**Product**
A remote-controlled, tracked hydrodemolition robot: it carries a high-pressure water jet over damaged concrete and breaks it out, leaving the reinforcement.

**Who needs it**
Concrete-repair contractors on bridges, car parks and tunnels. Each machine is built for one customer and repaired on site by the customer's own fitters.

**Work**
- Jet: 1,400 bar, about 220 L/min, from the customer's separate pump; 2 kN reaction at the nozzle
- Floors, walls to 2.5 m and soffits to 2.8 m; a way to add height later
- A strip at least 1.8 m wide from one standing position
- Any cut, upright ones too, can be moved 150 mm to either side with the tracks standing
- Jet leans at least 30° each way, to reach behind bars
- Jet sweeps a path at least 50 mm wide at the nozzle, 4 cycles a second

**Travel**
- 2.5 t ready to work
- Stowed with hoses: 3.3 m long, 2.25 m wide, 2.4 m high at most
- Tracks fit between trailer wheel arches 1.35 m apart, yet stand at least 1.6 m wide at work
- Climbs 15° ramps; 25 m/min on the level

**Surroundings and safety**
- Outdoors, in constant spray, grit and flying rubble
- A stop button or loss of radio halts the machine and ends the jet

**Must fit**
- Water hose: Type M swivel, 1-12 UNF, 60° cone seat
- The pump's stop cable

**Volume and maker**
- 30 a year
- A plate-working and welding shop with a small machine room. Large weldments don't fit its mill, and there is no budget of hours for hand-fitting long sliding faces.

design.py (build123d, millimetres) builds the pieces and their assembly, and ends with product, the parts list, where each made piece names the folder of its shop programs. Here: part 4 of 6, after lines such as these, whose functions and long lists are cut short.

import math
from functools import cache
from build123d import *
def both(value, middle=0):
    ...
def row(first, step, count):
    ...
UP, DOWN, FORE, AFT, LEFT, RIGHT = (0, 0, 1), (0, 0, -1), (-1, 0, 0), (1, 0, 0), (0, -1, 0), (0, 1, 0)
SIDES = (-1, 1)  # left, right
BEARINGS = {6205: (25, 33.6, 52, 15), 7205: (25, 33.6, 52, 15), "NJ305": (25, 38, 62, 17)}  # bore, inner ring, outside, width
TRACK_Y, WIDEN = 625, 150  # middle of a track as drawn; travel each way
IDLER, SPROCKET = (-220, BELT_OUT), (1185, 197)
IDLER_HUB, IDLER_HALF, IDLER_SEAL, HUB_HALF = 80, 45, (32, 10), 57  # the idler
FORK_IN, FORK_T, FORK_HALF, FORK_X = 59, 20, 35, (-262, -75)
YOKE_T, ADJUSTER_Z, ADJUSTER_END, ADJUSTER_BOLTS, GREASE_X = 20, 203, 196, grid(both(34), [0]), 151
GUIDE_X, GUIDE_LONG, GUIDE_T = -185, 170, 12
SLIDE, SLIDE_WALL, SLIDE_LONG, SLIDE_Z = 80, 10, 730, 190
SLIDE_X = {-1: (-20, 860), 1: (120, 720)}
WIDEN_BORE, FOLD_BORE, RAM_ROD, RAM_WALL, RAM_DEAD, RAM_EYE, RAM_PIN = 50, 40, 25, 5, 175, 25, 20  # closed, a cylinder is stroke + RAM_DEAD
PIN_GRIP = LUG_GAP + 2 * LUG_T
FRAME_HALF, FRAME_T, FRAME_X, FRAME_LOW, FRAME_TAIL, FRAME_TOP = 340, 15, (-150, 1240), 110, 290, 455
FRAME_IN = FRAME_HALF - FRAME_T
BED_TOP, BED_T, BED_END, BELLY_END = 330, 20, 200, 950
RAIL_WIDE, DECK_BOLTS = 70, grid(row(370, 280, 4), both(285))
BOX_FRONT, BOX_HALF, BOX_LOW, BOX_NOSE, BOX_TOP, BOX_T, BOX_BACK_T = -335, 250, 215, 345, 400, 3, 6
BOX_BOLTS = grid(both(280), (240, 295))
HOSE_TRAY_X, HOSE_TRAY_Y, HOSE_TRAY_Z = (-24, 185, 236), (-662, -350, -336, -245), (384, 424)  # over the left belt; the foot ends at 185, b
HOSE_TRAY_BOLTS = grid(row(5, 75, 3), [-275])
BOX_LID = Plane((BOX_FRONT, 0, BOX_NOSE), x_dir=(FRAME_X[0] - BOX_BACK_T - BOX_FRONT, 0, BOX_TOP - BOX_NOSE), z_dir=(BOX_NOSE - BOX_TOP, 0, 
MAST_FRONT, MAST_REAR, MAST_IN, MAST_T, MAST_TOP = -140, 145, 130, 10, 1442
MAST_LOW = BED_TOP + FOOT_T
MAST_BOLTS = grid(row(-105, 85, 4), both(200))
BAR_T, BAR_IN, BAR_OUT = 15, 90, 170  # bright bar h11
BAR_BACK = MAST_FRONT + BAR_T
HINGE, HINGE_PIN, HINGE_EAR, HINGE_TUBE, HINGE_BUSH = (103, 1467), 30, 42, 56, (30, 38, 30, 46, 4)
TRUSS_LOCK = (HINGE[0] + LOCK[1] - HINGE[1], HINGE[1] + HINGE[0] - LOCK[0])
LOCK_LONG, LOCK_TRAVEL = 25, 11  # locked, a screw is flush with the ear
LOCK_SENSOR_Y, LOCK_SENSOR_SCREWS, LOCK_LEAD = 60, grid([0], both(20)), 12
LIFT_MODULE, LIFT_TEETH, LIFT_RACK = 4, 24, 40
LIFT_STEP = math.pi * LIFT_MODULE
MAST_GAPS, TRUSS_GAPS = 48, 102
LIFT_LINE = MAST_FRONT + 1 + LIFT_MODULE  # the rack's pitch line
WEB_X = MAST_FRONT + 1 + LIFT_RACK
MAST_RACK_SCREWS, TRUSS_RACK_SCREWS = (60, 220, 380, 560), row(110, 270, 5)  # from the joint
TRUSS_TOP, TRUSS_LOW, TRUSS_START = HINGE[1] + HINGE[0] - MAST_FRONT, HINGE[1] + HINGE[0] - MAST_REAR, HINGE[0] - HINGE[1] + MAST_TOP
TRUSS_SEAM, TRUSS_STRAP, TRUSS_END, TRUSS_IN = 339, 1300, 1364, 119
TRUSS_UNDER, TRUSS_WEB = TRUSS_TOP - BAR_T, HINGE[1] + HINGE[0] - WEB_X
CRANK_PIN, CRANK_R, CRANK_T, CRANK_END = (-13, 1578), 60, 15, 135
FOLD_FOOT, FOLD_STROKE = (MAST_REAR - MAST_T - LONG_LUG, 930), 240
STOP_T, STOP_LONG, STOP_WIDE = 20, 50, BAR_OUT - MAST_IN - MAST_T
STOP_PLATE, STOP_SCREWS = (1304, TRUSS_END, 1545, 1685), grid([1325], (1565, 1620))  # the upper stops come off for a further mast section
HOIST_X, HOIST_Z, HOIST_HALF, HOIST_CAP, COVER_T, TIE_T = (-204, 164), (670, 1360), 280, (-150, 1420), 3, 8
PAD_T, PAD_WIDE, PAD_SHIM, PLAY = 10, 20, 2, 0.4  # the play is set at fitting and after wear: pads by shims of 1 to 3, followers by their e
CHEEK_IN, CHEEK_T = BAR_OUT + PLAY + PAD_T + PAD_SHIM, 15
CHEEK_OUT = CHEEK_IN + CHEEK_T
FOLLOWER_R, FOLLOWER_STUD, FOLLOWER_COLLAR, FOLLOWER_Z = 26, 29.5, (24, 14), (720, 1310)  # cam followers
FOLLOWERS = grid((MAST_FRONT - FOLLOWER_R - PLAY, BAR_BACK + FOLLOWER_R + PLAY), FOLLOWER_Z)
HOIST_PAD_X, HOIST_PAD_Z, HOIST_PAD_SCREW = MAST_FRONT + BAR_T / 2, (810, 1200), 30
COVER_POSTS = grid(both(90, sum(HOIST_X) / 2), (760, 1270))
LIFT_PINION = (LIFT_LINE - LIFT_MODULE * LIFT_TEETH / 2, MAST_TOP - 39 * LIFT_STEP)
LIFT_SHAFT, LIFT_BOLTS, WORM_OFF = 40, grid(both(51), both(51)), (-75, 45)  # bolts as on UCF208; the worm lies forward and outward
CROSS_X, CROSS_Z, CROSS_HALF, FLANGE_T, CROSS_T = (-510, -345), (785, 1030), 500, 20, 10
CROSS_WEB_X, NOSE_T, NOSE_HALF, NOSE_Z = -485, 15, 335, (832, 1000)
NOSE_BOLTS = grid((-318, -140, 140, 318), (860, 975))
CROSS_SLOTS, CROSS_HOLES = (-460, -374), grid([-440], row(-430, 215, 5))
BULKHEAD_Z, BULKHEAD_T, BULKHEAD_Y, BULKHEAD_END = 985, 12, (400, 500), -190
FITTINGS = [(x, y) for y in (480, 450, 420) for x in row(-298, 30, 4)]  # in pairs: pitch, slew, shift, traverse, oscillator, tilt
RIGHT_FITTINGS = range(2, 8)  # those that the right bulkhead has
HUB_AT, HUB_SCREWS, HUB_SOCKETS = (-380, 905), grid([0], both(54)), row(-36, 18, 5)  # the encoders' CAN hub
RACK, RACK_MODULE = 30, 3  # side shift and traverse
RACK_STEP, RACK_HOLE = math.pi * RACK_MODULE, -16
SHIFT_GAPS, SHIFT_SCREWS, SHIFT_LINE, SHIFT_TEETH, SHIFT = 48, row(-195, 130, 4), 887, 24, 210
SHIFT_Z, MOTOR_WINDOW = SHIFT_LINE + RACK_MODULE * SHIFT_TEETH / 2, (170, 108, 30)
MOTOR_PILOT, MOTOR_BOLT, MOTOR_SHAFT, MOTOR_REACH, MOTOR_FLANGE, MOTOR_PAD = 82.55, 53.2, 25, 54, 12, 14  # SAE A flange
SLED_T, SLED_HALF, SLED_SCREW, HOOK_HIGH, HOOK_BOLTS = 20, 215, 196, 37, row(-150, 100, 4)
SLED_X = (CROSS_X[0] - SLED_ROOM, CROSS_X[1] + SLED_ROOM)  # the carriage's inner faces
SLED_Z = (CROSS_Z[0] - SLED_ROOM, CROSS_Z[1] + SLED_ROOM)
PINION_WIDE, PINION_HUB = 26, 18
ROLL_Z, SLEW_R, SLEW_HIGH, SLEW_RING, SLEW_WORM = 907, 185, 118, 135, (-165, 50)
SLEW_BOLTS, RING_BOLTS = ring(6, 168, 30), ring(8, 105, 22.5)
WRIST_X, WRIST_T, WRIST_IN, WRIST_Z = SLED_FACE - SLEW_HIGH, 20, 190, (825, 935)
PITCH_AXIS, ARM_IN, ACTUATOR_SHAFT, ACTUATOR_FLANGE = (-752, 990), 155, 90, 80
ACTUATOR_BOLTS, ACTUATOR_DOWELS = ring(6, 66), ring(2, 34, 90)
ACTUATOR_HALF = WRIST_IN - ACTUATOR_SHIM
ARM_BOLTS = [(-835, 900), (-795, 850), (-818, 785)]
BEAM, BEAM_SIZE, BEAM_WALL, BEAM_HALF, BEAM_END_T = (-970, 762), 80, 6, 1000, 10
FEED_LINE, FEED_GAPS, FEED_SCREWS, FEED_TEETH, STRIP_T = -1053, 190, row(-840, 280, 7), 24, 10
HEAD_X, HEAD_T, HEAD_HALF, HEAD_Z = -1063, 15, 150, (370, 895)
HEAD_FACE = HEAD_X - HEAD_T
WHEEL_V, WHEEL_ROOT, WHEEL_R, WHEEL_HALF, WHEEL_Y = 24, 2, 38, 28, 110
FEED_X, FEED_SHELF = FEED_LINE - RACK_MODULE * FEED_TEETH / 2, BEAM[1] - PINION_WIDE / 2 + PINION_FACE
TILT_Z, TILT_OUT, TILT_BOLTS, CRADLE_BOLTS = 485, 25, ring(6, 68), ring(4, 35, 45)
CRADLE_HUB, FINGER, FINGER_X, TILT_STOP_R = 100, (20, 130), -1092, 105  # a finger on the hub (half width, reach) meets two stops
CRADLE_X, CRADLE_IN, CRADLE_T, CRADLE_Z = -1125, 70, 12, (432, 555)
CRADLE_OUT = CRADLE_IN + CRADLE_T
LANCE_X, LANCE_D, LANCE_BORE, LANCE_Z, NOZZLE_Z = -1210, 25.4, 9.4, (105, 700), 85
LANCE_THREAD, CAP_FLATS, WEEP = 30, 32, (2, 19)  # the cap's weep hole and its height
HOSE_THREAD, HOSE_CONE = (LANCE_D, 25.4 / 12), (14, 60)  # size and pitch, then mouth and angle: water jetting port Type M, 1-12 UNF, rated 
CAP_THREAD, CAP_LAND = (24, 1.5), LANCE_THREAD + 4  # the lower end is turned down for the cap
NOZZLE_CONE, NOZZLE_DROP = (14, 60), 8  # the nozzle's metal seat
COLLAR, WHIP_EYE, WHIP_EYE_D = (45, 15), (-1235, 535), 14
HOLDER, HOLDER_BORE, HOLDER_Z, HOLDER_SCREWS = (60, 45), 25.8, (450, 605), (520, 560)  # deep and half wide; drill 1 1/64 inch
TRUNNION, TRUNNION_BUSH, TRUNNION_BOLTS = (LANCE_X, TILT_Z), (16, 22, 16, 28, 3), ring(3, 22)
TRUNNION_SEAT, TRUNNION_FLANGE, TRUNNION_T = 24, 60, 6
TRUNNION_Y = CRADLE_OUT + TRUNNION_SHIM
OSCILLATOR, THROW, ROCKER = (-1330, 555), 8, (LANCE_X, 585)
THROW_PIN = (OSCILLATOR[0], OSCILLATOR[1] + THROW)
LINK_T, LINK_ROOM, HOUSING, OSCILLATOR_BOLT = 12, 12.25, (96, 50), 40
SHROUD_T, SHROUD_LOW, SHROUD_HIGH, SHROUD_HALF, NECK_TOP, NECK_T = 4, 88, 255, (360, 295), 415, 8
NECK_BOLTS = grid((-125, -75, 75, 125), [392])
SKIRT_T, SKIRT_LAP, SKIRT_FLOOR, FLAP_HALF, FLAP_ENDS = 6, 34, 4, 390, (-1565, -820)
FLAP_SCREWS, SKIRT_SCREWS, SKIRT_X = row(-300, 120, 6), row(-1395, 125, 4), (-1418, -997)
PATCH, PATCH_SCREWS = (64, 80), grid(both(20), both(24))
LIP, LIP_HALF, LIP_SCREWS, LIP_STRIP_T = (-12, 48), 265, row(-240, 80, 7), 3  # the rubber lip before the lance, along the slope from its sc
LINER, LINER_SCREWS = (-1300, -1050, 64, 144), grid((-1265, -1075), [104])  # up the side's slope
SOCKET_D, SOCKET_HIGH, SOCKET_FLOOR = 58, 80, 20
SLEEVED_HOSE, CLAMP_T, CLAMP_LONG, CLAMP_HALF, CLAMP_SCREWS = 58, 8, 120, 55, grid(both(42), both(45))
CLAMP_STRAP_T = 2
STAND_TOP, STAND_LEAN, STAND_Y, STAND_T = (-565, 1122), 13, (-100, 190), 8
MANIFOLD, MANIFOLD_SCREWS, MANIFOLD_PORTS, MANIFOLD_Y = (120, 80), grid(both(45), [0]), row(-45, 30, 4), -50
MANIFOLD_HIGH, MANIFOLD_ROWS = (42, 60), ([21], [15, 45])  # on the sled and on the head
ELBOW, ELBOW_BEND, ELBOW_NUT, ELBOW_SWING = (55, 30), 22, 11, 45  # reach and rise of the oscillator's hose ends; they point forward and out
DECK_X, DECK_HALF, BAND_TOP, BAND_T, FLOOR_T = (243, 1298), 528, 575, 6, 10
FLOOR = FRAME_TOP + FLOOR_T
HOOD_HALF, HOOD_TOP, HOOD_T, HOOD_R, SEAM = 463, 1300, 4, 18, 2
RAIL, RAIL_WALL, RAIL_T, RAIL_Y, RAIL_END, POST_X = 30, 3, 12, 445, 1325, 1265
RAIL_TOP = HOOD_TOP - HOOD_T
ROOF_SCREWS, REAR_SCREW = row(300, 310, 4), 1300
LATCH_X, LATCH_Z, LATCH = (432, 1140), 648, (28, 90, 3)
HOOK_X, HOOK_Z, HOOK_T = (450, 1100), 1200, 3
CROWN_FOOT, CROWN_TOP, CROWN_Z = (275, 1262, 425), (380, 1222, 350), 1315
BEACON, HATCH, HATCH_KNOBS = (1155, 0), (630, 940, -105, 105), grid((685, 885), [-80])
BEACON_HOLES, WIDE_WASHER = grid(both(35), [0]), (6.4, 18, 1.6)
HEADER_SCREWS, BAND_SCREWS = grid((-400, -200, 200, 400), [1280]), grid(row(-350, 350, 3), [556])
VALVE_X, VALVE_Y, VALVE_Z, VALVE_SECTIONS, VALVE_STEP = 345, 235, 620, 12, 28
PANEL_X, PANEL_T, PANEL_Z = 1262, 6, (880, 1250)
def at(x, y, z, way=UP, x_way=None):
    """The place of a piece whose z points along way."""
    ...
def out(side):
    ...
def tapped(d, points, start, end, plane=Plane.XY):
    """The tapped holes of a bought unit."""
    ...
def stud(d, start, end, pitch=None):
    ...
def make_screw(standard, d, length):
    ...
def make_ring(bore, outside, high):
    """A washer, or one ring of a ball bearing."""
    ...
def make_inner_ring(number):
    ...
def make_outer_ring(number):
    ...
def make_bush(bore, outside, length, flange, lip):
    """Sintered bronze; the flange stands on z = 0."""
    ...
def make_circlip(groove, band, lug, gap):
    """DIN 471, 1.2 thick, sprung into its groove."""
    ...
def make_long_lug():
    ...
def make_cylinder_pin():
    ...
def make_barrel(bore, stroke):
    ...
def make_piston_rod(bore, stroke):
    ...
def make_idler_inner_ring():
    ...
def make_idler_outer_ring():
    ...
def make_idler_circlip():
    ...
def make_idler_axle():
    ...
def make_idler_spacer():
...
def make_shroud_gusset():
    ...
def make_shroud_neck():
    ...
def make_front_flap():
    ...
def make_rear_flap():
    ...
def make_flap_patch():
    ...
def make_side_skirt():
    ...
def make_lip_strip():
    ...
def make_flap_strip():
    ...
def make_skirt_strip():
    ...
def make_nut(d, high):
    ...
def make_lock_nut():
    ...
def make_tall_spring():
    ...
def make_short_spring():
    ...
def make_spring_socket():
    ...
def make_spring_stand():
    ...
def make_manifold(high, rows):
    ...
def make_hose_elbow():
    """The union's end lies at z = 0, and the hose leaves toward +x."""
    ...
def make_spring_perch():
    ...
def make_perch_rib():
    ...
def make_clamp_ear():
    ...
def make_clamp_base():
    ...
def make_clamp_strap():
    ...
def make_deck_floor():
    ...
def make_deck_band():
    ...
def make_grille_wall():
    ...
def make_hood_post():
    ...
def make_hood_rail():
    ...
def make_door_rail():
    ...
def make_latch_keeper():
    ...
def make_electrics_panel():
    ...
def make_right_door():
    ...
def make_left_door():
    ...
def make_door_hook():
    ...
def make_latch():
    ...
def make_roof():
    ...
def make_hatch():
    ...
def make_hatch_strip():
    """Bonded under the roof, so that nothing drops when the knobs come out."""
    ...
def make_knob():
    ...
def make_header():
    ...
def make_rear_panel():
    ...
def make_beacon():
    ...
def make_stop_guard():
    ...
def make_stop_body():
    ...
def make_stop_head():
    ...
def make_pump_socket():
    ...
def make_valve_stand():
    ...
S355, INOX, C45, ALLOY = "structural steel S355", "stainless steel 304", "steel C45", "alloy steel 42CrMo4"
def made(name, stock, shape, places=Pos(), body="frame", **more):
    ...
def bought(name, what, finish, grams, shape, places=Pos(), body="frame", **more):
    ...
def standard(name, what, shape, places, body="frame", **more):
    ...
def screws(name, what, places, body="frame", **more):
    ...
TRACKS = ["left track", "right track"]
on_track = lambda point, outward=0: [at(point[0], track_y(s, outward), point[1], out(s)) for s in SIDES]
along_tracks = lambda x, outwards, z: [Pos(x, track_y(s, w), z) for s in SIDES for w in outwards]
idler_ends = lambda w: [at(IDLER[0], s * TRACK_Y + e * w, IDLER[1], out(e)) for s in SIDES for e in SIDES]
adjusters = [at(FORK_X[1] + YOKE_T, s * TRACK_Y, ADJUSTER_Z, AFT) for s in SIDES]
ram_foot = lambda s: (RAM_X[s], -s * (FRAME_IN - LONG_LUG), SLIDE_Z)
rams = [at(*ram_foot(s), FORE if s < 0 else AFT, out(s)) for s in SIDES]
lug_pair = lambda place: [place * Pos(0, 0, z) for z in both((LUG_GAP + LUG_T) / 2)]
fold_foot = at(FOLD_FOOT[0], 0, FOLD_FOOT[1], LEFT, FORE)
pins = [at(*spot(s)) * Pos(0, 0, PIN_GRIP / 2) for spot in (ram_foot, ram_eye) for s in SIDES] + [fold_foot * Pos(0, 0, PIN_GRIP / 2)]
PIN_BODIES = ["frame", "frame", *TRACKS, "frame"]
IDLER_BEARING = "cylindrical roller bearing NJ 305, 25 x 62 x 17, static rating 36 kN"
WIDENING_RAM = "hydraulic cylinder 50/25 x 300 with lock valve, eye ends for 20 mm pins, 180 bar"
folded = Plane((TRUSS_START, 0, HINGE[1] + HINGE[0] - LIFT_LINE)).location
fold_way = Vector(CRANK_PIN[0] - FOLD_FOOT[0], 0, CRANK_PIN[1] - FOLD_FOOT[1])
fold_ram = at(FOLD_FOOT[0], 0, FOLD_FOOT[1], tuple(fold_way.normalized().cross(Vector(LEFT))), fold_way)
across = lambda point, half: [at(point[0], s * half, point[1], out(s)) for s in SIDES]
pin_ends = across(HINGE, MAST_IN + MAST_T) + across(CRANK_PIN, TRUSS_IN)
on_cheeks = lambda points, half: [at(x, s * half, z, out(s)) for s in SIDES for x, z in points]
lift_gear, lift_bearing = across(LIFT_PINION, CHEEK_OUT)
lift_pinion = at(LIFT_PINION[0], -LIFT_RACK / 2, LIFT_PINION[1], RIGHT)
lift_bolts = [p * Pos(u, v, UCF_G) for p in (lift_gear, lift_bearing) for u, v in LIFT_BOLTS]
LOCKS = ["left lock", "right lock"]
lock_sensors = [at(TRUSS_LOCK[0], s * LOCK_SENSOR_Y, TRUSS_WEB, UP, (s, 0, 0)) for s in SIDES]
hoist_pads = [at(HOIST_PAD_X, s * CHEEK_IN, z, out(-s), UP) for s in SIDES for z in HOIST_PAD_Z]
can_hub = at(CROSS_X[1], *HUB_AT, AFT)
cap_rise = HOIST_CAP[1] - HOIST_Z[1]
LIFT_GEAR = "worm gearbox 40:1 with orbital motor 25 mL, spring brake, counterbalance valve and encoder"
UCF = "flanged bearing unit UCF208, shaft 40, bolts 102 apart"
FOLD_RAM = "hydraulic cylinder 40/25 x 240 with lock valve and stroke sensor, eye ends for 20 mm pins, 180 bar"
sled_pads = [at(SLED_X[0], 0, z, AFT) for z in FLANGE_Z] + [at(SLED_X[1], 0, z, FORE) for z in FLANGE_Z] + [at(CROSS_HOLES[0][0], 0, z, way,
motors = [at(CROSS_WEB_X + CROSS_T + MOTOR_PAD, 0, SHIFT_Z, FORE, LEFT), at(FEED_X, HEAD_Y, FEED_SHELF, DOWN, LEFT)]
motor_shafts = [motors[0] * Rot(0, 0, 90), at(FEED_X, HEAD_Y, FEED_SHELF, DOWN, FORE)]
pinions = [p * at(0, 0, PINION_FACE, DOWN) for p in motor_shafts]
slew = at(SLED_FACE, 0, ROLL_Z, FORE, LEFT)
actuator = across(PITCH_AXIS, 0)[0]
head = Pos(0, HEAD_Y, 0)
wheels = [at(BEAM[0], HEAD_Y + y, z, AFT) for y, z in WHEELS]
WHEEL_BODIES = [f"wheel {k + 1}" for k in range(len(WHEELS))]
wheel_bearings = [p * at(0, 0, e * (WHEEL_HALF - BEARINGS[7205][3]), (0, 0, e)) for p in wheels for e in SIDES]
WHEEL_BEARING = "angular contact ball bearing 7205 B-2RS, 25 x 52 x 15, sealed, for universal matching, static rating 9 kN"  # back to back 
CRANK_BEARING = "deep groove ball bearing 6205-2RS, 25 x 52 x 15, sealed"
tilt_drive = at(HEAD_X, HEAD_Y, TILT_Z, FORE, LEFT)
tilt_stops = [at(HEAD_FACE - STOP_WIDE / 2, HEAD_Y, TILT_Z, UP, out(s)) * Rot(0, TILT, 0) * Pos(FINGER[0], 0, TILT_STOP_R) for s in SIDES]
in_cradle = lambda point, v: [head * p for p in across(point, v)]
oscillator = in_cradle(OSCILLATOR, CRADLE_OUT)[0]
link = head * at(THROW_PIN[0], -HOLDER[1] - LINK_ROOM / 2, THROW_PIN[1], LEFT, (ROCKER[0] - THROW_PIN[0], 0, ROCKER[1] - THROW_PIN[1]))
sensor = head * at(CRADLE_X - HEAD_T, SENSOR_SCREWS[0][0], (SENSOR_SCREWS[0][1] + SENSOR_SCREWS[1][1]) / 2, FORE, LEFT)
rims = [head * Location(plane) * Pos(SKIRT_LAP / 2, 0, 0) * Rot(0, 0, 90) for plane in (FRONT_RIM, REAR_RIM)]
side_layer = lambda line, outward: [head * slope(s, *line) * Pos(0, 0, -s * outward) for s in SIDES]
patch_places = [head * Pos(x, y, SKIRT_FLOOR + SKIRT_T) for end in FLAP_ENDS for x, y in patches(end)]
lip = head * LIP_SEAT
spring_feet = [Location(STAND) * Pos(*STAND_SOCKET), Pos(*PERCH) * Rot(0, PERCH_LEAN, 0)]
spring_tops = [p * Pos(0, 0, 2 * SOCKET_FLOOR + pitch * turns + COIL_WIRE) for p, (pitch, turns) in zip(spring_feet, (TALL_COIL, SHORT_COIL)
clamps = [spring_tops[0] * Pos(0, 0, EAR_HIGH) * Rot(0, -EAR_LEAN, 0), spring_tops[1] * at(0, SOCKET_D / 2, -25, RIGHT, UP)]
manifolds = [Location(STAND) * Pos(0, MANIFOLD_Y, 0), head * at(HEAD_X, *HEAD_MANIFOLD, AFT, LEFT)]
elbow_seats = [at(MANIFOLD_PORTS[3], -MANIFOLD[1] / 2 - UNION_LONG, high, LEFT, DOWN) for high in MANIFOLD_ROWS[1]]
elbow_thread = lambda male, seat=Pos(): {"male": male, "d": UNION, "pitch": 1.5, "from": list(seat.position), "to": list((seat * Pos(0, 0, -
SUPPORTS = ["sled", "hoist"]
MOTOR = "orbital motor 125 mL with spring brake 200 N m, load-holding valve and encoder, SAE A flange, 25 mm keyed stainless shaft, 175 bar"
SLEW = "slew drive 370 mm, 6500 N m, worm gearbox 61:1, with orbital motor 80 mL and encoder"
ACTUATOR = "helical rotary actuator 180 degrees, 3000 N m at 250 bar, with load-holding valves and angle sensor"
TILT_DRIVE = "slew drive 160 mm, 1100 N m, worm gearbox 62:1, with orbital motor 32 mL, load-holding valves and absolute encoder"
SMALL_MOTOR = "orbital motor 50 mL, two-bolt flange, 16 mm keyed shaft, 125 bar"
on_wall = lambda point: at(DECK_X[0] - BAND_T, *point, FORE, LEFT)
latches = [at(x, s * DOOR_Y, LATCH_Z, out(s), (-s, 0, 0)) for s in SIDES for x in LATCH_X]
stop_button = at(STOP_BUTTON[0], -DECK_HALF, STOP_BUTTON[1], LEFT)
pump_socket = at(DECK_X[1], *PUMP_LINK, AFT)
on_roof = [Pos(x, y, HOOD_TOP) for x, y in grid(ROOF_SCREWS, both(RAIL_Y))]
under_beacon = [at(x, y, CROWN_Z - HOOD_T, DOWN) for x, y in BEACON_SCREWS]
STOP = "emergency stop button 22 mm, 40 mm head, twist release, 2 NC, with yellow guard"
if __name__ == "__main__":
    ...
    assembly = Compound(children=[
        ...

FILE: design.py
        *bought("Idler outer ring", IDLER_BEARING, "steel", 145, make_idler_outer_ring(), idler_ends(IDLER_HALF - BEARINGS["NJ305"][3]), ["left idler", "right idler"]),  # Idler outer ring
        *bought("Idler inner ring", IDLER_BEARING, "steel", 95, make_idler_inner_ring(), idler_ends(IDLER_HALF - BEARINGS["NJ305"][3]), TRACKS),  # Idler inner ring
        *bought("Idler circlip", "bore circlip DIN 472 62 x 2, groove 65 x 2.15", "blackened steel", 13, make_idler_circlip(), idler_ends(IDLER_HALF), ["left idler", "right idler"], material="spring steel", flexible=True),  # Idler circlip
        *bought("Idler seal", "rotary shaft seal 32 x 62 x 10 with dust lip", "black rubber", 30, make_idler_seal(), idler_ends(HUB_HALF - IDLER_SEAL[1]), ["left idler", "right idler"], material="rubber NBR"),  # Idler seal
        *made("Idler axle", "pin", make_idler_axle(), on_track(IDLER), TRACKS),  # Idler axle
        *made("Idler spacer", "zinc", make_idler_spacer(), idler_ends(IDLER_HALF), TRACKS),  # Idler spacer
        *made("Idler fork", "chassis", make_idler_fork(), along_tracks(0, both(FORK_IN + FORK_T / 2), 0), TRACKS),  # Idler fork
        *made("Yoke plate", "chassis", make_yoke_plate(), along_tracks(FORK_X[1], [0], 0), TRACKS),  # Yoke plate
        *bought("Track adjuster", "track adjuster: grease cylinder with preloaded recoil spring", "black paint", 7000, make_track_adjuster(), adjusters, TRACKS, threads=tapped(10, ADJUSTER_BOLTS, 0, 20) + tapped(16, [(0, 0)], ADJUSTER_END - FORK_X[1] - YOKE_T, ADJUSTER_END - FORK_X[1] - YOKE_T - 30)),  # Track adjuster
        *screws("Yoke bolt", "ISO4017 M10x35", [p * at(u, v, -YOKE_T, DOWN) for p in adjusters for u, v in ADJUSTER_BOLTS], TRACKS),  # Yoke bolt
        *screws("Adjuster bolt", "ISO4017 M16x35", [at(ADJUSTER_END + GUIDE_T, s * TRACK_Y, ADJUSTER_Z, AFT) for s in SIDES], TRACKS),  # Adjuster bolt
        # centre frame
        *made("Left frame side", "chassis", make_left_frame_side(), Pos(0, FRAME_T / 2 - FRAME_HALF, 0)),  # Left frame side
        *made("Right frame side", "chassis", make_right_frame_side(), Pos(0, FRAME_HALF - FRAME_T / 2, 0)),  # Right frame side
        *made("Sleeve", "chassis", make_sleeve(), [Pos(x, 0, SLIDE_Z) for s in SIDES for x in SLIDE_X[s]]),  # Sleeve
        *made("Front wall", "chassis", make_front_wall(), Pos(FRAME_X[0], 0, 0)),  # Front wall
        *made("Cross wall", "chassis", make_cross_wall(), [Pos(x, 0, 0) for x in (BED_END, FRAME_X[1] - FRAME_T)]),  # Cross wall
        *made("Mast bed", "chassis", make_mast_bed(), Pos(0, 0, BED_TOP)),  # Mast bed
        *made("Belly plate", "chassis", make_belly_plate(), Pos(0, 0, FRAME_LOW)),  # Belly plate
        *made("Deck rail", "chassis", make_deck_rail(), [at(0, s * FRAME_IN, FRAME_TOP - BED_T / 2, (0, 0, -s)) for s in SIDES]),  # Deck rail
        *made("Long lug", "chassis", make_long_lug(), [p for s in SIDES for p in lug_pair(at(*ram_foot(s), UP, out(s)))]),  # Long lug
        *bought("Widening barrel", WIDENING_RAM, "black paint", 4400, make_barrel(WIDEN_BORE, 2 * WIDEN), rams, ["left barrel", "right barrel"]),  # Widening barrel
        *bought("Widening rod", WIDENING_RAM, "chrome", 2220, make_piston_rod(WIDEN_BORE, 2 * WIDEN), [p * Pos(WIDEN, 0, 0) for p in rams], ["left rod", "right rod"]),  # Widening rod
        *made("Cylinder pin", "pin", make_cylinder_pin(), pins, PIN_BODIES),  # Cylinder pin
        *bought("Pin circlip", "shaft circlip DIN 471 20 x 1.2, groove 19 x 1.3", "blackened steel", 1.3, make_circlip(19, 2.6, 4, 3.6), [p * Pos(0, 0, -PIN_GRIP - 1.45) for p in pins], PIN_BODIES, material="spring steel", flexible=True),  # Pin circlip
        *made("Box wrap", "stainless", make_box_wrap()),  # Box wrap
        *made("Box end", "stainless", make_box_end(), [Pos(0, y, 0) for y in both(BOX_HALF - BOX_T / 2)]),  # Box end
        *made("Box back", "stainless", make_box_back(), Pos(FRAME_X[0], 0, 0)),  # Box back
        *made("Box tray", "stainless", make_box_tray(), Location(BOX_LID) * Pos(0, 0, -BOX_T)),  # Box tray
        *screws("Box bolt", "ISO4017 M10x20", [at(FRAME_X[0] - BOX_BACK_T, y, z, FORE) for y, z in BOX_BOLTS]),  # Box bolt
        *made("Hose tray", "chassis", make_hose_tray()),  # Hose tray
        *made("Tray end", "chassis", make_tray_end(), [Pos(x, 0, 0) for x in (HOSE_TRAY_X[0], HOSE_TRAY_X[2] - BAND_T)]),  # Tray end
        *screws("Tray bolt", "ISO4017 M10x20", [Pos(x, y, BED_TOP + BAND_T) for x, y in HOSE_TRAY_BOLTS]),  # Tray bolt
        # mast
        *made("Mast foot", "light", make_mast_foot(), Pos(0, 0, BED_TOP)),  # Mast foot
        *made("Mast side", "light", make_mast_side(), [Pos(0, y, 0) for y in both(MAST_IN + MAST_T / 2)]),  # Mast side
        *made("Mast gusset", "light", make_mast_gusset(), [at(x, s * (MAST_IN + MAST_T), MAST_LOW, UP, (s, 0, 0)) for s in SIDES for x in row(-62, 170, 2)]),  # Mast gusset
        *made("Mast back", "light", make_mast_back(), Pos(MAST_REAR, 0, 0)),  # Mast back
        *made("Mast web", "light", make_mast_web(), Pos(WEB_X, 0, 0)),  # Mast web
        *made("Mast bar", "light", make_mast_bar(), [at(BAR_BACK, y, MAST_LOW, FORE, UP) for y in both((BAR_IN + BAR_OUT) / 2)]),  # Mast bar
        *made("Lift stop", "light", make_lift_stop(), [Pos(BAR_BACK, y, FOLLOWER_Z[0] - FOLLOWER_R - STOP_T) for y in both(BAR_OUT - STOP_WIDE / 2)] + [at(TRUSS_END, y, TRUSS_UNDER, FORE, DOWN) for y in both(TRUSS_IN + 2 * MAST_T + STOP_WIDE / 2)], ["frame", "truss"]),  # Lift stop
        *made("Fold lug", "light", make_fold_lug(), lug_pair(fold_foot)),  # Fold lug
        *made("Rack foot", "light", make_lift_stop(), at(WEB_X - STOP_WIDE / 2, -STOP_LONG / 2, MAST_TOP - MAST_GAPS * LIFT_STEP - STOP_T, UP, RIGHT), folder="lift_stop"),  # Rack foot
        *made("Mast rack", "rack", make_mast_rack(), at(LIFT_LINE, 0, MAST_TOP, FORE, DOWN)),  # Mast rack
        *screws("Lift rack screw", "ISO4017 M10x25", [at(WEB_X + MAST_T, 0, MAST_TOP - s, AFT) for s in MAST_RACK_SCREWS]),  # Lift rack screw
        *screws("Mast bolt", "ISO4017 M16x40", [Pos(x, y, MAST_LOW) for x, y in MAST_BOLTS]),  # Mast bolt
        *bought("Fold barrel", FOLD_RAM, "black paint", 2800, make_barrel(FOLD_BORE, FOLD_STROKE), fold_ram, "fold barrel"),  # Fold barrel
        *bought("Fold rod", FOLD_RAM, "chrome", 1800, make_piston_rod(FOLD_BORE, FOLD_STROKE), fold_ram * Pos(fold_way.length - FOLD_STROKE - RAM_DEAD, 0, 0), "fold rod"),  # Fold rod
        # truss
        *made("Truss foot", "light", make_truss_foot(), [Pos(0, y, 0) for y in both(TRUSS_IN + MAST_T / 2)], "truss"),  # Truss foot
        *made("Truss side", "light", make_truss_side(), [Pos(0, y, 0) for y in both(TRUSS_IN + MAST_T / 2)], "truss"),  # Truss side
        *made("Truss strap", "light", make_truss_strap(), [Pos(0, y, 0) for y in both(TRUSS_IN + MAST_T / 2)], "truss"),  # Truss strap
        *made("Truss web", "light", make_truss_web(), Pos(0, 0, TRUSS_WEB), "truss"),  # Truss web
        *made("Truss back", "light", make_truss_back(), Pos(0, 0, TRUSS_LOW), "truss"),  # Truss back
        *made("Truss diaphragm", "light", make_truss_diaphragm(), Pos(TRUSS_SEAM + MAST_T / 2, 0, 0), "truss"),  # Truss diaphragm
        *made("Truss flange", "light", make_truss_flange(), Pos(TRUSS_END, 0, 0), "truss"),  # Truss flange
        *made("Stop plate", "light", make_stop_plate(), [Pos(0, y, 0) for y in both(TRUSS_IN + 1.5 * MAST_T)], "truss"),  # Stop plate
        *screws("Stop screw", "ISO4017 M12x20", on_cheeks(STOP_SCREWS, TRUSS_IN + 2 * MAST_T), "truss", finish="#b3b0a5 paint"),  # Stop screw
        *made("Truss bar", "light", make_truss_bar(), [Pos(TRUSS_START, y, TRUSS_UNDER) for y in both((BAR_IN + BAR_OUT) / 2)], "truss"),  # Truss bar
        *made("Truss crank", "light", make_truss_crank(), [Pos(0, y, 0) for y in both(TRUSS_IN - CRANK_T / 2)], "truss"),  # Truss crank
        *made("Crank ring", "light", make_crank_ring(), across(CRANK_PIN, TRUSS_IN), "truss"),  # Crank ring
        *made("Crank sleeve", "light", make_crank_sleeve(), across(CRANK_PIN, 0), "truss"),  # Crank sleeve
        *made("Hinge tube", "light", make_hinge_tube(), across(HINGE, 0)[0], "truss"),  # Hinge tube
        *bought("Hinge bush", "flanged sintered bush 30 x 38 x 30, flange 46 x 4", "bronze", 100, make_bush(*HINGE_BUSH), across(HINGE, MAST_IN - HINGE_BUSH[4] - 0.2), "truss", material="sintered bronze"),  # Hinge bush
        # The lock screws are stowed; with the truss up a key backs each out into the mast's ear. A polyamide strip along the thread keeps them where they are set
        *bought("Lock screw", f"self-locking set screw ISO 4026 M16 x {LOCK_LONG}, 45H, with polyamide locking strip", "blackened steel", 30, make_screw("ISO4026", 16, LOCK_LONG), across(TRUSS_LOCK, TRUSS_IN + MAST_T), LOCKS, threads=stud(16, 0, -LOCK_LONG)),  # Lock screw
        *bought("Lock sensor", "plunger position sensor, 12 mm stroke, two channels, 12 V, IP69K", "stainless steel", 90, make_lock_sensor(), lock_sensors, "truss"),  # Lock sensor
        *screws("Lock sensor screw", "ISO4762 M4x20", [p * Pos(u, v, 2 * (TRUSS_LOCK[1] - TRUSS_WEB)) for p in lock_sensors for u, v in LOCK_SENSOR_SCREWS], "truss"),  # Lock sensor screw
        *made("Truss rack", "rack", make_truss_rack(), folded, "truss"),  # Truss rack
        *screws("Truss rack screw", "ISO4017 M10x25", [at(TRUSS_START + s, 0, TRUSS_WEB - MAST_T, DOWN) for s in TRUSS_RACK_SCREWS], "truss"),  # Truss rack screw
        *made("Hinge pin", "pin", make_hinge_pin(), across(HINGE, 0)[0]),  # Hinge pin
        *made("Crank pin", "pin", make_crank_pin(), across(CRANK_PIN, 0)[0], "truss"),  # Crank pin
        *made("Hinge cap", "light", make_pin_cap(), pin_ends[:2], folder="pin_cap"),  # Hinge cap
        *made("Pin cap", "chassis", make_pin_cap(), pin_ends[2:], "truss"),  # Pin cap
        *screws("Cap screw", "ISO7380 M10x20", [p * Pos(0, 0, 4) for p in pin_ends], ["frame", "truss"]),  # Cap screw
        # hoist
        *made("Hoist cheek", "light", make_hoist_cheek(), [Pos(0, y, 0) for y in both(CHEEK_IN + CHEEK_T / 2)], "hoist"),  # Hoist cheek
        *made("Hoist back", "light", make_hoist_back(), Pos(HOIST_X[1], 0, 0), "hoist"),  # Hoist back
        *made("Hoist front", "light", make_hoist_front(), Pos(HOIST_X[0], 0, 0), "hoist"),  # Hoist front
        *made("Hoist nose", "light", make_hoist_nose(), Pos(CROSS_X[1], 0, 0), "hoist"),  # Hoist nose
        *made("Front cap", "light", make_front_cap(), at(HOIST_X[0], 0, HOIST_Z[1], (-cap_rise, 0, HOIST_CAP[0] - HOIST_X[0]), (HOIST_CAP[0] - HOIST_X[0], 0, cap_rise)), "hoist"),  # Front cap

        *made("Side cap", "light", make_side_cap(), [at(0, s * HOIST_HALF, HOIST_Z[1], (0, -cap_rise, s * (CHEEK_OUT - HOIST_HALF))) for s in SIDES], "hoist"),  # Side cap
        *made("Cover post", "light", make_cover_post(), on_cheeks(COVER_POSTS, CHEEK_OUT), "hoist"),  # Cover post
        *made("Hoist cover", "light", make_hoist_cover(), [at(sum(HOIST_X) / 2, 0, 0, UP, (s, 0, 0)) for s in SIDES], "hoist"),  # Hoist cover
        *screws("Cover screw", "ISO4017 M8x16", on_cheeks(COVER_POSTS, HOIST_HALF), "hoist", finish="blackened steel"),  # Cover screw
        *made("Hose saddle", "light", make_hose_saddle(), Pos(0, -HOIST_HALF, 0), "hoist"),  # Hose saddle
        *made("Hoist shim", "stainless", make_hoist_shim(), hoist_pads, "hoist"),  # Hoist shim
        *made("Hoist pad", "bronze", make_hoist_pad(), [p * Pos(0, 0, PAD_SHIM) for p in hoist_pads], "hoist"),  # Hoist pad
        *screws("Hoist pad screw", "ISO4762 M8x25", on_cheeks([(HOIST_PAD_X, z + dz) for z in HOIST_PAD_Z for dz in both(HOIST_PAD_SCREW)], CHEEK_OUT), "hoist"),  # Hoist pad screw
        *bought("Cam follower", "eccentric cam follower KRE 52 PP, stud M20 x 1.5, with collar", "steel", 490, make_cam_follower(), on_cheeks(FOLLOWERS, CHEEK_IN), "hoist", threads=stud(20, FOLLOWER_COLLAR[1], FOLLOWER_STUD, 1.5)),  # Cam follower
        *standard("Follower nut", "ISO4035 M20x1.5", make_follower_nut(), on_cheeks(FOLLOWERS, CHEEK_OUT), "hoist"),  # Follower nut
        *bought("Lift gear", LIFT_GEAR, "black paint", 15000, make_lift_gear(), lift_gear, "hoist"),  # Lift gear
        *bought("Lift motor", LIFT_GEAR, "black paint", 5000, make_lift_motor(), lift_gear, "hoist"),  # Lift motor
        *bought("Lift shaft", LIFT_GEAR, "stainless steel", 6100, make_lift_shaft(), lift_gear, "lift pinion", material="stainless steel 420"),  # Lift shaft
        *made("Lift pinion", "gear", make_lift_pinion(), lift_pinion, "lift pinion"),  # Lift pinion
        *screws("Lift set screw", "ISO4026 M8x12", lift_pinion * at(LIFT_SHAFT / 2 + 15, 0, LIFT_RACK + 12, AFT), "lift pinion"),  # Lift set screw
        *made("Lift spacer", "zinc", make_lift_spacer(), across(LIFT_PINION, 0)[1], "lift pinion"),  # Lift spacer
        *bought("Lift bearing", UCF, "black paint", 1280, make_ucf_housing(), lift_bearing, "hoist", material="cast iron"),  # Lift bearing
        *bought("Lift outer ring", UCF, "steel", 341, make_ucf_outer_ring(), lift_bearing, "hoist"),  # Lift outer ring
        *bought("Lift inner ring", UCF, "steel", 279, make_ucf_inner_ring(), lift_bearing, "lift pinion"),  # Lift inner ring
        *standard("Lift gear washer", "ISO7089 M12", make_ring(13, 24, 2.5), lift_bolts, "hoist"),  # Lift gear washer
        *screws("Lift gear bolt", "ISO4762 M12x35", [p * Pos(0, 0, 2.5) for p in lift_bolts], "hoist"),  # Lift gear bolt
        # cross beam
        *made("Cross flange", "light", make_cross_flange(), [Pos(0, 0, z) for z in (CROSS_Z[0], CROSS_Z[1] - FLANGE_T)], "hoist"),  # Cross flange
        *made("Cross front web", "light", make_cross_front_web(), Pos(CROSS_WEB_X, 0, 0), "hoist"),  # Cross front web
        *made("Cross rear web", "light", make_cross_rear_web(), Pos(CROSS_X[1], 0, 0), "hoist"),  # Cross rear web
        *made("Cross end", "light", make_cross_end(), [Pos(0, y, 0) for y in both(CROSS_HALF - CROSS_T / 2)], "hoist"),  # Cross end
        *made("Bulkhead", "light", make_bulkhead(), [at(0, 0, BULKHEAD_Z, (0, 0, s)) for s in SIDES], "hoist"),  # Bulkhead
        *bought("Fitting", "bulkhead union M16 x 1.5, 24 degree cone, DN8", "zinc steel", 160, make_fitting(), [Pos(x, s * y, BULKHEAD_Z + BULKHEAD_T / 2) for s in SIDES for k, (x, y) in enumerate(FITTINGS) if s < 0 or k in RIGHT_FITTINGS], "hoist", threads=stud(16, 0, -BULKHEAD_T - 2, 1.5)),  # Fitting
        *bought("CAN hub", "CAN distributor, five M12 sockets, 12 V, IP67", "black plastic", 150, make_can_hub(), can_hub, "hoist", material="PA6-GF30"),  # CAN hub
        *screws("Hub screw", "ISO4762 M6x25", [can_hub * Pos(u, v, 14) for u, v in HUB_SCREWS], "hoist"),  # Hub screw
        *screws("Nose bolt", "ISO4017 M12x30", [at(CROSS_X[1] + NOSE_T, y, z, AFT) for y, z in NOSE_BOLTS], "hoist"),  # Nose bolt
        *made("Motor pad", "light", make_motor_pad(), at(CROSS_WEB_X + CROSS_T, 0, SHIFT_Z, AFT), "hoist"),  # Motor pad
        *screws("Shift stop", "ISO4762 M12x20", [Pos(x, y, CROSS_Z[1]) for x, y in (CROSS_HOLES[0], CROSS_HOLES[-1])], "hoist", finish="blackened steel"),  # Shift stop
        # shift carriage and wrist
        *made("Sled plate", "light", make_sled_plate(), Pos(SLED_X[0], 0, 0), "sled"),  # Sled plate
        *made("Sled shelf", "light", make_sled_shelf(), [Pos(0, 0, z + s * SLED_T / 2) for z, s in zip(SLED_Z, SIDES)], "sled"),  # Sled shelf
        *made("Sled hook", "light", make_sled_hook(), [at(SLED_X[1], 0, z, way) for z, way in zip(SLED_Z, (UP, DOWN))], "sled"),  # Sled hook
        *screws("Hook bolt", "ISO4017 M10x40", [at(SLED_X[1] + SLED_T / 2, y, z + s * SLED_T, (0, 0, s)) for z, s in zip(SLED_Z, SIDES) for y in HOOK_BOLTS], "sled"),  # Hook bolt
        *made("Shift rack", "gear", make_shift_rack(), at(SLED_X[0] + RACK / 2, 0, SHIFT_LINE, UP, RIGHT), "sled"),  # Shift rack
        *screws("Shift rack screw", "ISO4017 M8x45", [at(SLED_X[0] + RACK, y, SHIFT_LINE + RACK_HOLE, AFT) for y in SHIFT_SCREWS], "sled"),  # Shift rack screw
        *made("Sled shim", "stainless", make_sled_shim(), sled_pads, "sled"),  # Sled shim
        *made("Sled pad", "bronze", make_sled_pad(), [p * Pos(0, 0, PAD_SHIM) for p in sled_pads], "sled"),  # Sled pad
        *screws("Sled pad screw", "ISO4762 M8x30", [p * at(u, 0, -SLED_T, DOWN) for p in sled_pads for u in both(SLED_SCREW)], "sled"),  # Sled pad screw
        *bought("Orbital motor", MOTOR, "black paint", 7400, make_orbital_motor(), motors, ["hoist", "head"]),  # Orbital motor
        *bought("Motor shaft", MOTOR, "stainless steel", 600, make_motor_shaft(), motor_shafts, ["shift pinion", "feed pinion"], material="stainless steel 420"),  # Motor shaft
        *screws("Motor bolt", "ISO4762 M12x25", [p * at(u, 0, -MOTOR_FLANGE, DOWN) for p in motors for u in both(MOTOR_BOLT)], ["hoist", "head"]),  # Motor bolt
        *made("Shift pinion", "gear", make_shift_pinion(), pinions[0], "shift pinion"),  # Shift pinion
        *made("Feed pinion", "martensitic", make_feed_pinion(), pinions[1], "feed pinion"),  # Feed pinion
        *screws("Pinion set screw", "ISO4026 M6x8", [p * at(MOTOR_SHAFT / 2 + 11, 0, PINION_WIDE + PINION_HUB / 2, AFT) for p in pinions], ["shift pinion", "feed pinion"]),  # Pinion set screw
        *bought("Slew housing", SLEW, "#25262c paint", 30000, make_slew_housing(), slew, "sled", threads=tapped(12, SLEW_BOLTS, 0, 24)),  # Slew housing
        *bought("Slew motor", SLEW, "#3c3d42 paint", 5800, make_slew_motor(), slew, "sled"),  # Slew motor
        *bought("Slew ring", SLEW, "#25262c paint", 22000, make_slew_ring(), slew, "wrist", threads=tapped(12, RING_BOLTS, SLEW_HIGH, SLEW_HIGH - 24)),  # Slew ring
        *screws("Slew bolt", "ISO4762 M12x40", [slew * at(u, v, -SLED_T, DOWN) for u, v in SLEW_BOLTS], "sled"),  # Slew bolt
        *made("Wrist back", "light", make_wrist_back(), Pos(WRIST_X, 0, 0), "wrist"),  # Wrist back
        *made("Wrist cheek", "light", make_wrist_cheek(), [Pos(0, y, 0) for y in both(WRIST_IN + WRIST_T / 2)], "wrist"),  # Wrist cheek
        *screws("Ring bolt", "ISO4017 M12x40", [slew * Pos(u, v, SLEW_HIGH + WRIST_T) for u, v in RING_BOLTS], "wrist"),  # Ring bolt
        *bought("Actuator shaft", ACTUATOR, "steel", 13000, make_actuator_shaft(), actuator, "wrist", threads=[t for s in SIDES for t in tapped(30, [(0, 0)], s * ACTUATOR_HALF, s * (ACTUATOR_HALF - 45))]),  # Actuator shaft
        *bought("Actuator barrel", ACTUATOR, "#c9c7bf paint", 14000, make_actuator_barrel(), actuator, "beam", threads=[t for s in SIDES for t in tapped(10, ACTUATOR_BOLTS, s * ARM_IN, s * (ARM_IN - 17))]),  # Actuator barrel
        *bought("Actuator bolt", "hexagon bolt ISO 4017 M30 x 60, 10.9", "blackened steel", 520, make_screw("ISO4017", 30, 60), across(PITCH_AXIS, WRIST_IN + WRIST_T), "wrist", threads=stud(30, 0, -60)),  # Actuator bolt
        *made("Actuator shim", "stainless", make_actuator_shim(), across(PITCH_AXIS, ACTUATOR_HALF), "wrist"),  # Actuator shim
        *bought("Actuator dowel", "hardened dowel pin ISO 8735 12 x 40 with M6 thread for a puller", "steel", 32, make_dowel(12, 40), [p * Pos(u, v) for p in across(PITCH_AXIS, WRIST_IN + WRIST_T - 40) for u, v in ACTUATOR_DOWELS], "wrist"),  # Actuator dowel
        *made("Pitch arm", "light", make_pitch_arm(), [Pos(0, y, 0) for y in both(ARM_IN + WRIST_T / 2)], "beam"),  # Pitch arm
        *screws("Arm screw", "ISO4017 M10x35", [p * Pos(u, v) for p in across(PITCH_AXIS, ARM_IN + WRIST_T) for u, v in ACTUATOR_BOLTS], "beam"),  # Arm screw
        *screws("Arm bolt", "ISO4017 M16x40", on_cheeks(ARM_BOLTS, ARM_IN + WRIST_T), "beam"),  # Arm bolt
        # feed beam
        *made("Feed beam", "light", make_feed_beam(), Pos(BEAM[0], 0, BEAM[1]) * Rot(0, 45, 0), "beam"),  # Feed beam
        *made("Beam bracket", "light", make_beam_bracket(), [Pos(0, y, 0) for y in both(ARM_IN - WRIST_T / 2)], "beam"),  # Beam bracket
        *made("Rack strip", "light", make_rack_strip(), Pos(0, 0, BEAM[1] + RACK / 2), "beam"),  # Rack strip
        *made("Feed rack", "martensitic", make_feed_rack(), at(FEED_LINE, 0, BEAM[1], FORE), "beam"),  # Feed rack
        *screws("Feed rack screw", "ISO4017 M8x40", [at(FEED_LINE - RACK_HOLE, y, BEAM[1] - RACK / 2, DOWN) for y in FEED_SCREWS], "beam"),  # Feed rack screw
        *made("Beam plug", "light", make_beam_plug(), across(BEAM, BEAM_HALF - BEAM_END_T - 4), "beam"),  # Beam plug
        *made("Beam end", "light", make_beam_end(), [Pos(BEAM[0], y, BEAM[1]) for y in both(BEAM_HALF - BEAM_END_T / 2)], "beam"),  # Beam end
        *screws("Beam end bolt", "ISO4017 M16x35", across(BEAM, BEAM_HALF), "beam"),  # Beam end bolt
        # head
        *made("Head plate", "light", make_head_plate(), head * Pos(HEAD_X, 0, 0), "head"),  # Head plate
        *made("Motor shelf", "light", make_motor_shelf(), head * Pos(0, 0, FEED_SHELF), "head"),  # Motor shelf
        *made("Tilt stop", "light", make_lift_stop(), tilt_stops, "head", folder="lift_stop"),  # Tilt stop
        *made("Wheel", "martensitic", make_wheel(), wheels, WHEEL_BODIES),  # Wheel
        *bought("Wheel outer ring", WHEEL_BEARING, "steel", 85, make_outer_ring(7205), wheel_bearings, WHEEL_BODIES),  # Wheel outer ring
        *bought("Wheel inner ring", WHEEL_BEARING, "steel", 45, make_inner_ring(7205), wheel_bearings, "head"),  # Wheel inner ring
        *made("Wheel spacer", "zinc", make_wheel_spacer(), wheels, "head"),  # Wheel spacer
        *made("Wheel axle", "pin", make_wheel_axle(), [p * Pos(0, 0, HEAD_X - BEAM[0]) for p in wheels], "head"),  # Wheel axle
        *screws("Axle bolt", "ISO4017 M16x35", [p * at(0, 0, HEAD_FACE - BEAM[0], DOWN) for p in wheels], "head"),  # Axle bolt
        *standard("Wheel washer", "ISO7089 M16", make_ring(17, 30, 3), [p * Pos(0, 0, WHEEL_HALF) for p in wheels], "head"),  # Wheel washer
        *screws("Wheel bolt", "ISO4017 M16x25", [p * Pos(0, 0, WHEEL_HALF + 3) for p in wheels], "head"),  # Wheel bolt
        *bought("Tilt housing", TILT_DRIVE, "#8d8c86 paint", 7000, make_tilt_housing(), tilt_drive, "head", threads=tapped(8, TILT_BOLTS, 0, -18)),  # Tilt housing
        *bought("Tilt motor", TILT_DRIVE, "#8d8c86 paint", 3500, make_tilt_motor(), tilt_drive, "head"),  # Tilt motor
        *bought("Tilt ring", TILT_DRIVE, "steel", 4500, make_tilt_ring(), tilt_drive, "cradle", threads=tapped(10, CRADLE_BOLTS, TILT_OUT, TILT_OUT - 22)),  # Tilt ring
        *screws("Tilt bolt", "ISO4017 M8x30", [tilt_drive * Pos(u, v, HEAD_T) for u, v in TILT_BOLTS], "head"),  # Tilt bolt
        *made("Cradle hub", "stainless", make_cradle_hub(), tilt_drive * Pos(0, 0, TILT_OUT), "cradle"),  # Cradle hub
        *made("Tilt finger", "stainless", make_tilt_finger(), head * Pos(FINGER_X, 0, TILT_Z), "cradle"),  # Tilt finger
        *made("Cradle back", "stainless", make_cradle_back(), head * Pos(CRADLE_X, 0, 0), "cradle"),  # Cradle back
        *made("Cradle side", "stainless", make_cradle_side(), head * Pos(0, CRADLE_IN + CRADLE_T / 2, 0), "cradle"),  # Cradle side
        *made("Oscillator side", "stainless", make_oscillator_side(), head * Pos(0, -CRADLE_IN - CRADLE_T / 2, 0), "cradle"),  # Oscillator side
        *screws("Cradle bolt", "ISO4017 M10x70", [tilt_drive * Pos(u, v, HEAD_X - CRADLE_X + HEAD_T) for u, v in CRADLE_BOLTS], "cradle"),  # Cradle bolt
        *bought("Tilt sensor", "inclination sensor, CAN, 12 V 0.5 W, IP69K", "#c9c7bf paint", 300, make_tilt_sensor(), sensor, "cradle"),  # Tilt sensor
        *screws("Sensor screw", "ISO4762 M6x20", [sensor * Pos(0, v, 10) for v in both(22.5)], "cradle"),  # Sensor screw
        *made("Trunnion shim", "stainless", make_trunnion_shim(), in_cradle(TRUNNION, CRADLE_OUT), "cradle"),  # Trunnion shim
        *made("Trunnion", "stainless", make_trunnion(), in_cradle(TRUNNION, TRUNNION_Y), "cradle"),  # Trunnion
        *screws("Trunnion screw", "ISO4017 M6x16", [head * p for p in on_cheeks([(TRUNNION[0] + u, TRUNNION[1] + v) for u, v in TRUNNION_BOLTS], TRUNNION_Y + TRUNNION_T)], "cradle"),  # Trunnion screw
        *made("Lance holder", "stainless", make_lance_holder(), head * Pos(LANCE_X, 0, 0), "lance"),  # Lance holder
        *bought("Trunnion bush", "flanged sintered bush 16 x 22 x 16, flange 28 x 3", "bronze", 22, make_bush(*TRUNNION_BUSH), in_cradle(TRUNNION, HOLDER[1]), "lance", material="sintered bronze"),  # Trunnion bush
        *made("Lance", "martensitic", make_lance(), head * Pos(LANCE_X, 0, 0), "lance", threads=stud(CAP_THREAD[0], LANCE_Z[0], LANCE_Z[0] + LANCE_THREAD, CAP_THREAD[1]) + stud(HOSE_THREAD[0], LANCE_Z[1], LANCE_Z[1] - LANCE_THREAD, HOSE_THREAD[1])),  # Lance
        # The collars set the stand-off and take the jet's reaction
        *bought("Lance collar", "slit clamp collar 25.4 x 45 x 15 with M6 screw, stainless", "stainless steel", 125, make_lance_collar(), [head * Pos(LANCE_X, 0, z) for z in (HOLDER_Z[0] - COLLAR[1], HOLDER_Z[1])], "lance", material=INOX),  # Lance collar
        *bought("Lance screw", "hexagon screw M10 x 30 with brass tip, stainless", "stainless steel", 28, make_screw("ISO4017", 10, 30), [head * at(LANCE_X - LANCE_D / 2 - 30, 0, z, FORE) for z in HOLDER_SCREWS], "lance", threads=stud(10, 0, -30)),  # Lance screw
        *standard("Lance lock nut", "ISO4032 M10", make_nut(10, 8.4), [head * at(LANCE_X - HOLDER[0] / 2, 0, z, FORE) for z in HOLDER_SCREWS], "lance"),  # Lance lock nut
        *made("Nozzle cap", "stainless", make_nozzle_cap(), head * Pos(LANCE_X, 0, NOZZLE_Z), "lance", threads=[{"male": False, "d": CAP_THREAD[0], "pitch": CAP_THREAD[1], "from": [0, 0, 40], "to": [0, 0, 18]}]),  # Nozzle cap
        *bought("Nozzle", "water jet nozzle 3 mm, 1500 bar, ceramic in a stainless case with a 60 degree cone", "stainless steel", 17, make_nozzle(), head * Pos(LANCE_X, 0, LANCE_Z[0] - NOZZLE_DROP), "lance", material="stainless steel 420"),  # Nozzle
        *made("Oscillator housing", "chassis", make_oscillator_housing(), oscillator, "cradle"),  # Oscillator housing
        *bought("Crank outer ring", CRANK_BEARING, "steel", 85, make_outer_ring(6205), [oscillator * Pos(0, 0, z) for z in (0, BEARINGS[6205][3])], "cradle"),  # Crank outer ring
        *bought("Crank inner ring", CRANK_BEARING, "steel", 45, make_inner_ring(6205), [oscillator * Pos(0, 0, z) for z in (0, BEARINGS[6205][3])], "crank"),  # Crank inner ring
        *made("Oscillator crank", "pin", make_oscillator_crank(), oscillator, "crank"),  # Oscillator crank
        *bought("Crank circlip", "shaft circlip DIN 471 25 x 1.2, groove 23.9 x 1.3", "blackened steel", 1.9, make_circlip(23.9, 3, 4.4, 4.2), oscillator * Pos(0, 0, 2 * BEARINGS[6205][3]), "crank", material="spring steel", flexible=True),  # Crank circlip
        *bought("Oscillator motor", SMALL_MOTOR, "black paint", 2100, make_oscillator_motor(), oscillator * Pos(0, 0, HOUSING[1]), "cradle"),  # Oscillator motor
        *bought("Oscillator shaft", SMALL_MOTOR, "steel", 150, make_oscillator_shaft(), oscillator * Pos(0, 0, HOUSING[1]), "crank"),  # Oscillator shaft
        *screws("Oscillator bolt", "ISO4762 M8x70", [oscillator * Pos(u, 0, HOUSING[1] + 10) for u in both(OSCILLATOR_BOLT)], "cradle"),  # Oscillator bolt
        *made("Link", "stainless", make_link(), link, "link"),  # Link
        *bought("Link bush", "sintered bronze bush 12 x 18 x 12", "bronze", 11.2, make_link_bush(), [link * Pos(u, 0, -LINK_T / 2) for u in (0, math.dist(THROW_PIN, ROCKER))], "link", material="sintered bronze"),  # Link bush
        *bought("Link screw", "shoulder screw 12 x 12, M10, ISO 7379, 12.9", "blackened steel", 35, make_shoulder_screw(), [head * at(THROW_PIN[0], -HOLDER[1] - LINK_ROOM, THROW_PIN[1], RIGHT), in_cradle(ROCKER, HOLDER[1])[0]], ["crank", "lance"], threads=stud(10, 0, -15)),  # Link screw
        # shroud
        *made("Shroud front", "shroud", make_shroud_front(), head, "head"),  # Shroud front
        *made("Shroud rear", "shroud", make_shroud_rear(), head, "head"),  # Shroud rear
        *made("Shroud side", "shroud", make_shroud_side(), side_layer(SIDE_SLOPE, SHROUD_T / 2), "head"),  # Shroud side
        *made("Shroud gusset", "shroud", make_shroud_gusset(), side_layer(GUSSET_SLOPE, SHROUD_T / 2), "head"),  # Shroud gusset
        *made("Shroud neck", "shroud", make_shroud_neck(), head * Pos(HEAD_FACE, 0, 0), "head"),  # Shroud neck
        *screws("Neck bolt", "ISO4017 M10x20", [head * at(HEAD_FACE - NECK_T, y, z, FORE) for y, z in NECK_BOLTS], "head"),  # Neck bolt
        *made("Front flap", "flap", make_front_flap(), head, "head"),  # Front flap
        *made("Rear flap", "flap", make_rear_flap(), head, "head"),  # Rear flap
        *made("Side skirt", "skirt", make_side_skirt(), side_layer(SIDE_SLOPE, -SKIRT_T / 2), "head"),  # Side skirt
        *made("Flap strip", "stainless", make_flap_strip(), [p * Pos(0, 0, -SHROUD_T - 1.5 * SKIRT_T) for p in rims], "head"),  # Flap strip
        *made("Skirt strip", "stainless", make_skirt_strip(), [p * Pos(0, SKIRT_LAP / 2, 0) for p in side_layer(SIDE_SLOPE, -1.5 * SKIRT_T)], "head"),  # Skirt strip
        *screws("Flap screw", "ISO4017 M6x16", [p * Pos(u, 0, 0) for p in rims for u in FLAP_SCREWS], "head"),  # Flap screw
        *screws("Skirt screw", "ISO7380 M6x16", [p * at(x, SKIRT_LAP / 2, 0, (0, 0, -s)) for p, s in zip(side_layer(SIDE_SLOPE, SHROUD_T), SIDES) for x in SKIRT_SCREWS], "head"),  # Skirt screw
        *made("Shroud liner", "shroud", make_shroud_liner(), side_layer(SIDE_SLOPE, -SKIRT_T / 2), "head"),  # Shroud liner
        *screws("Liner screw", "ISO7380 M8x10", [p * at(u, v, 0, (0, 0, -s)) for p, s in zip(side_layer(SIDE_SLOPE, SHROUD_T), SIDES) for u, v in LINER_SCREWS], "head"),  # Liner screw
        *made("Shroud lip", "skirt", make_shroud_lip(), lip, "head"),  # Shroud lip
        *made("Lip strip", "chassis", make_lip_strip(), lip * Pos(0, 0, SKIRT_T + LIP_STRIP_T / 2), "head"),  # Lip strip
        *screws("Lip screw", "ISO4017 M6x16", [lip * Pos(u, 0, SKIRT_T + LIP_STRIP_T) for u in LIP_SCREWS], "head"),  # Lip screw
        *made("Flap patch", "flap", make_flap_patch(), patch_places, "head"),  # Flap patch
        *screws("Patch screw", "ISO7380 M6x20", [p * at(u, v, -SKIRT_T, DOWN) for p in patch_places for u, v in PATCH_SCREWS], "head"),  # Patch screw
        *standard("Patch nut", "ISO7040 M6", make_lock_nut(), [p * Pos(u, v, SKIRT_T) for p in patch_places for u, v in PATCH_SCREWS], "head"),  # Patch nut
        # hose supports
        *made("Spring stand", "light", make_spring_stand(), Pos(), "sled"),  # Spring stand
        *bought("Manifold", "hose manifold, two passages, four ports G3/8", "zinc steel", 2600, make_manifold(MANIFOLD_HIGH[0], MANIFOLD_ROWS[0]), manifolds[0], "sled"),  # Manifold
        *bought("Head manifold", "hose manifold, four passages, eight ports G3/8", "zinc steel", 3900, make_manifold(MANIFOLD_HIGH[1], MANIFOLD_ROWS[1]), manifolds[1], "head", threads=[elbow_thread(True, seat) for seat in elbow_seats]),  # Head manifold
        *bought("Hose elbow", "90 degree hose end DKOS 12S, DN8, swivel M20 x 1.5", "zinc steel", 110, make_hose_elbow(), [manifolds[1] * seat * Rot(0, 0, ELBOW_SWING) for seat in elbow_seats], "head", threads=[elbow_thread(False)]),  # Hose elbow
        *screws("Manifold screw", "ISO4762 M8x50", [manifolds[0] * Pos(u, v, MANIFOLD_HIGH[0]) for u, v in MANIFOLD_SCREWS], "sled"),  # Manifold screw
        *screws("Head manifold screw", "ISO4762 M8x70", [manifolds[1] * Pos(u, v, MANIFOLD_HIGH[1]) for u, v in MANIFOLD_SCREWS], "head"),  # Head manifold screw
        *made("Spring perch", "light", make_spring_perch(), spring_feet[1], "hoist"),  # Spring perch
        *made("Perch rib", "light", make_perch_rib(), spring_feet[1], "hoist"),  # Perch rib
        *made("Spring socket", "stainless", make_spring_socket(), [p for foot, top in zip(spring_feet, spring_tops) for p in (foot, top * Rot(180, 0, 0))], SUPPORTS),  # Spring socket
        *screws("Socket bolt", "ISO4017 M12x25", [p * at(0, 0, -t, DOWN) for p, t in zip(spring_feet, (STAND_T, CLAMP_T))], SUPPORTS),  # Socket bolt
        *made("Tall spring", "spring", make_tall_spring(), spring_feet[0] * Pos(0, 0, SOCKET_FLOOR), "sled"),  # Tall spring
        *made("Short spring", "spring", make_short_spring(), spring_feet[1] * Pos(0, 0, SOCKET_FLOOR), "hoist"),  # Short spring
        *made("Clamp ear", "stainless", make_clamp_ear(), spring_tops[0], "sled"),  # Clamp ear

        *made("Clamp base", "stainless", make_clamp_base(), clamps, SUPPORTS),  # Clamp base
        *made("Clamp strap", "stainless", make_clamp_strap(), [p * Pos(0, 0, CLAMP_T) for p in clamps], SUPPORTS),  # Clamp strap
        *screws("Clamp screw", "ISO4017 M6x10", [p * Pos(u, v, CLAMP_T + CLAMP_STRAP_T) for p in clamps for u, v in CLAMP_SCREWS], SUPPORTS),  # Clamp screw
        # deck and hood
        *made("Deck floor", "grey", make_deck_floor(), Pos(0, 0, FRAME_TOP)),  # Deck floor
        *made("Deck band", "grey", make_deck_band()),  # Deck band
        *made("Grille wall", "grey", make_grille_wall(), Pos(DECK_X[0], 0, 0)),  # Grille wall
        *made("Hood post", "grey", make_hood_post(), [at(POST_X, y, (FLOOR + RAIL_TOP - RAIL_T) / 2, LEFT) for y in both(RAIL_Y)]),  # Hood post
        *made("Hood rail", "grey", make_hood_rail(), [Pos(0, y, RAIL_TOP) for y in both(RAIL_Y)]),  # Hood rail
        *made("Door rail", "grey", make_door_rail(), [Pos(0, y, 0) for y in both(RAIL_Y)]),  # Door rail
        *made("Latch keeper", "grey", make_latch_keeper(), [at(x, 0, 0, UP, (s, 0, 0)) for s in SIDES for x in LATCH_X]),  # Latch keeper
        *made("Electrics panel", "grey", make_electrics_panel(), Pos(PANEL_X, 0, 0)),  # Electrics panel
        *made("Valve stand", "grey", make_valve_stand(), Pos(VALVE_X, VALVE_Y, 0)),  # Valve stand
        *screws("Deck bolt", "ISO4017 M12x30", [Pos(x, y, FLOOR) for x, y in DECK_BOLTS]),  # Deck bolt
        *made("Left door", "hood", make_left_door()),  # Left door
        *made("Right door", "hood", make_right_door()),  # Right door
        *made("Door hook", "aluminium", make_door_hook(), [at(x, 0, 0, UP, (s, 0, 0)) for s in SIDES for x in HOOK_X]),  # Door hook
        *bought("Latch", "screw-down panel latch 28 x 90 with finger pull", "black plastic", 25, make_latch(), latches, material="PA6-GF30"),  # Latch
        *screws("Latch screw", "ISO7380 M6x20", [p * Pos(0, 0, LATCH[2]) for p in latches], finish="blackened steel"),  # Latch screw
        *made("Roof", "hood", make_roof()),  # Roof
        *bought("Roof washer", "wide washer 6.4 x 18 x 1.6, stainless", "stainless steel", 2.8, make_ring(*WIDE_WASHER), on_roof + under_beacon),  # Roof washer
        *screws("Roof screw", "ISO7380 M6x16", [p * Pos(0, 0, WIDE_WASHER[2]) for p in on_roof]),  # Roof screw
        *made("Hatch", "panel", make_hatch(), Pos(0, 0, CROWN_Z)),  # Hatch
        *bought("Hatch knob", "knurled thumb screw M6 x 16", "#d92b37 plastic", 18, make_knob(), [Pos(x, y, CROWN_Z + HOOK_T) for x, y in HATCH_KNOBS], threads=stud(6, 0, -16)),  # Hatch knob
        *made("Hatch strip", "aluminium", make_hatch_strip(), Pos(0, 0, CROWN_Z - HOOD_T)),  # Hatch strip
        *bought("Beacon", "LED beacon 12 V 6 W, violet, IP67, die-cast base tapped 2 x M6", "#8a45e6 plastic", 350, make_beacon(), Pos(*BEACON, CROWN_Z), material="aluminium", threads=tapped(6, BEACON_HOLES, 0, 13)),  # Beacon
        *screws("Beacon screw", "ISO4762 M6x16", [p * Pos(0, 0, WIDE_WASHER[2]) for p in under_beacon]),  # Beacon screw
        *made("Header", "header", make_header(), Pos(DECK_X[0] - BAND_T, 0, 0)),  # Header
        *screws("Header screw", "ISO7380 M6x12", [on_wall(spot) * Pos(0, 0, BAND_T) for spot in HEADER_SCREWS]),  # Header screw
        *made("Rear panel", "panel", make_rear_panel()),  # Rear panel
        *screws("Rear screw", "ISO7380 M6x12", [Pos(REAR_SCREW, y, RAIL_TOP + HOOK_T) for y in both(RAIL_Y)] + [at(DECK_X[1] + HOOK_T, y, z, AFT) for y, z in BAND_SCREWS]),  # Rear screw
        *bought("Stop guard", STOP, "#e8b823 plastic", 30, make_stop_guard(), stop_button, material="PA6"),  # Stop guard
        *bought("Stop body", STOP, "black plastic", 42, make_stop_body(), stop_button * Pos(0, 0, 2), material="PA6", threads=stud(22, -1, -16, 1.5)),  # Stop body
        *bought("Stop head", STOP, "red plastic", 14, make_stop_head(), stop_button * Pos(0, 0, 2), material="PA6"),  # Stop head
        *bought("Stop nut", "panel nut M22 x 1.5", "grey plastic", 4, make_ring(22, 30, 6), stop_button * at(0, 0, -BAND_T, DOWN), material="PA6", threads=[{"male": False, "d": 22, "pitch": 1.5, "from": [0, 0, 0], "to": [0, 0, 6]}]),  # Stop nut
        *bought("Pump socket", "panel socket, six poles, M20 x 1.5, IP68, for the water pump's stop cable", "zinc steel", 70, make_pump_socket(), pump_socket, material="brass", threads=stud(20, 0, -12, 1.5)),  # Pump socket
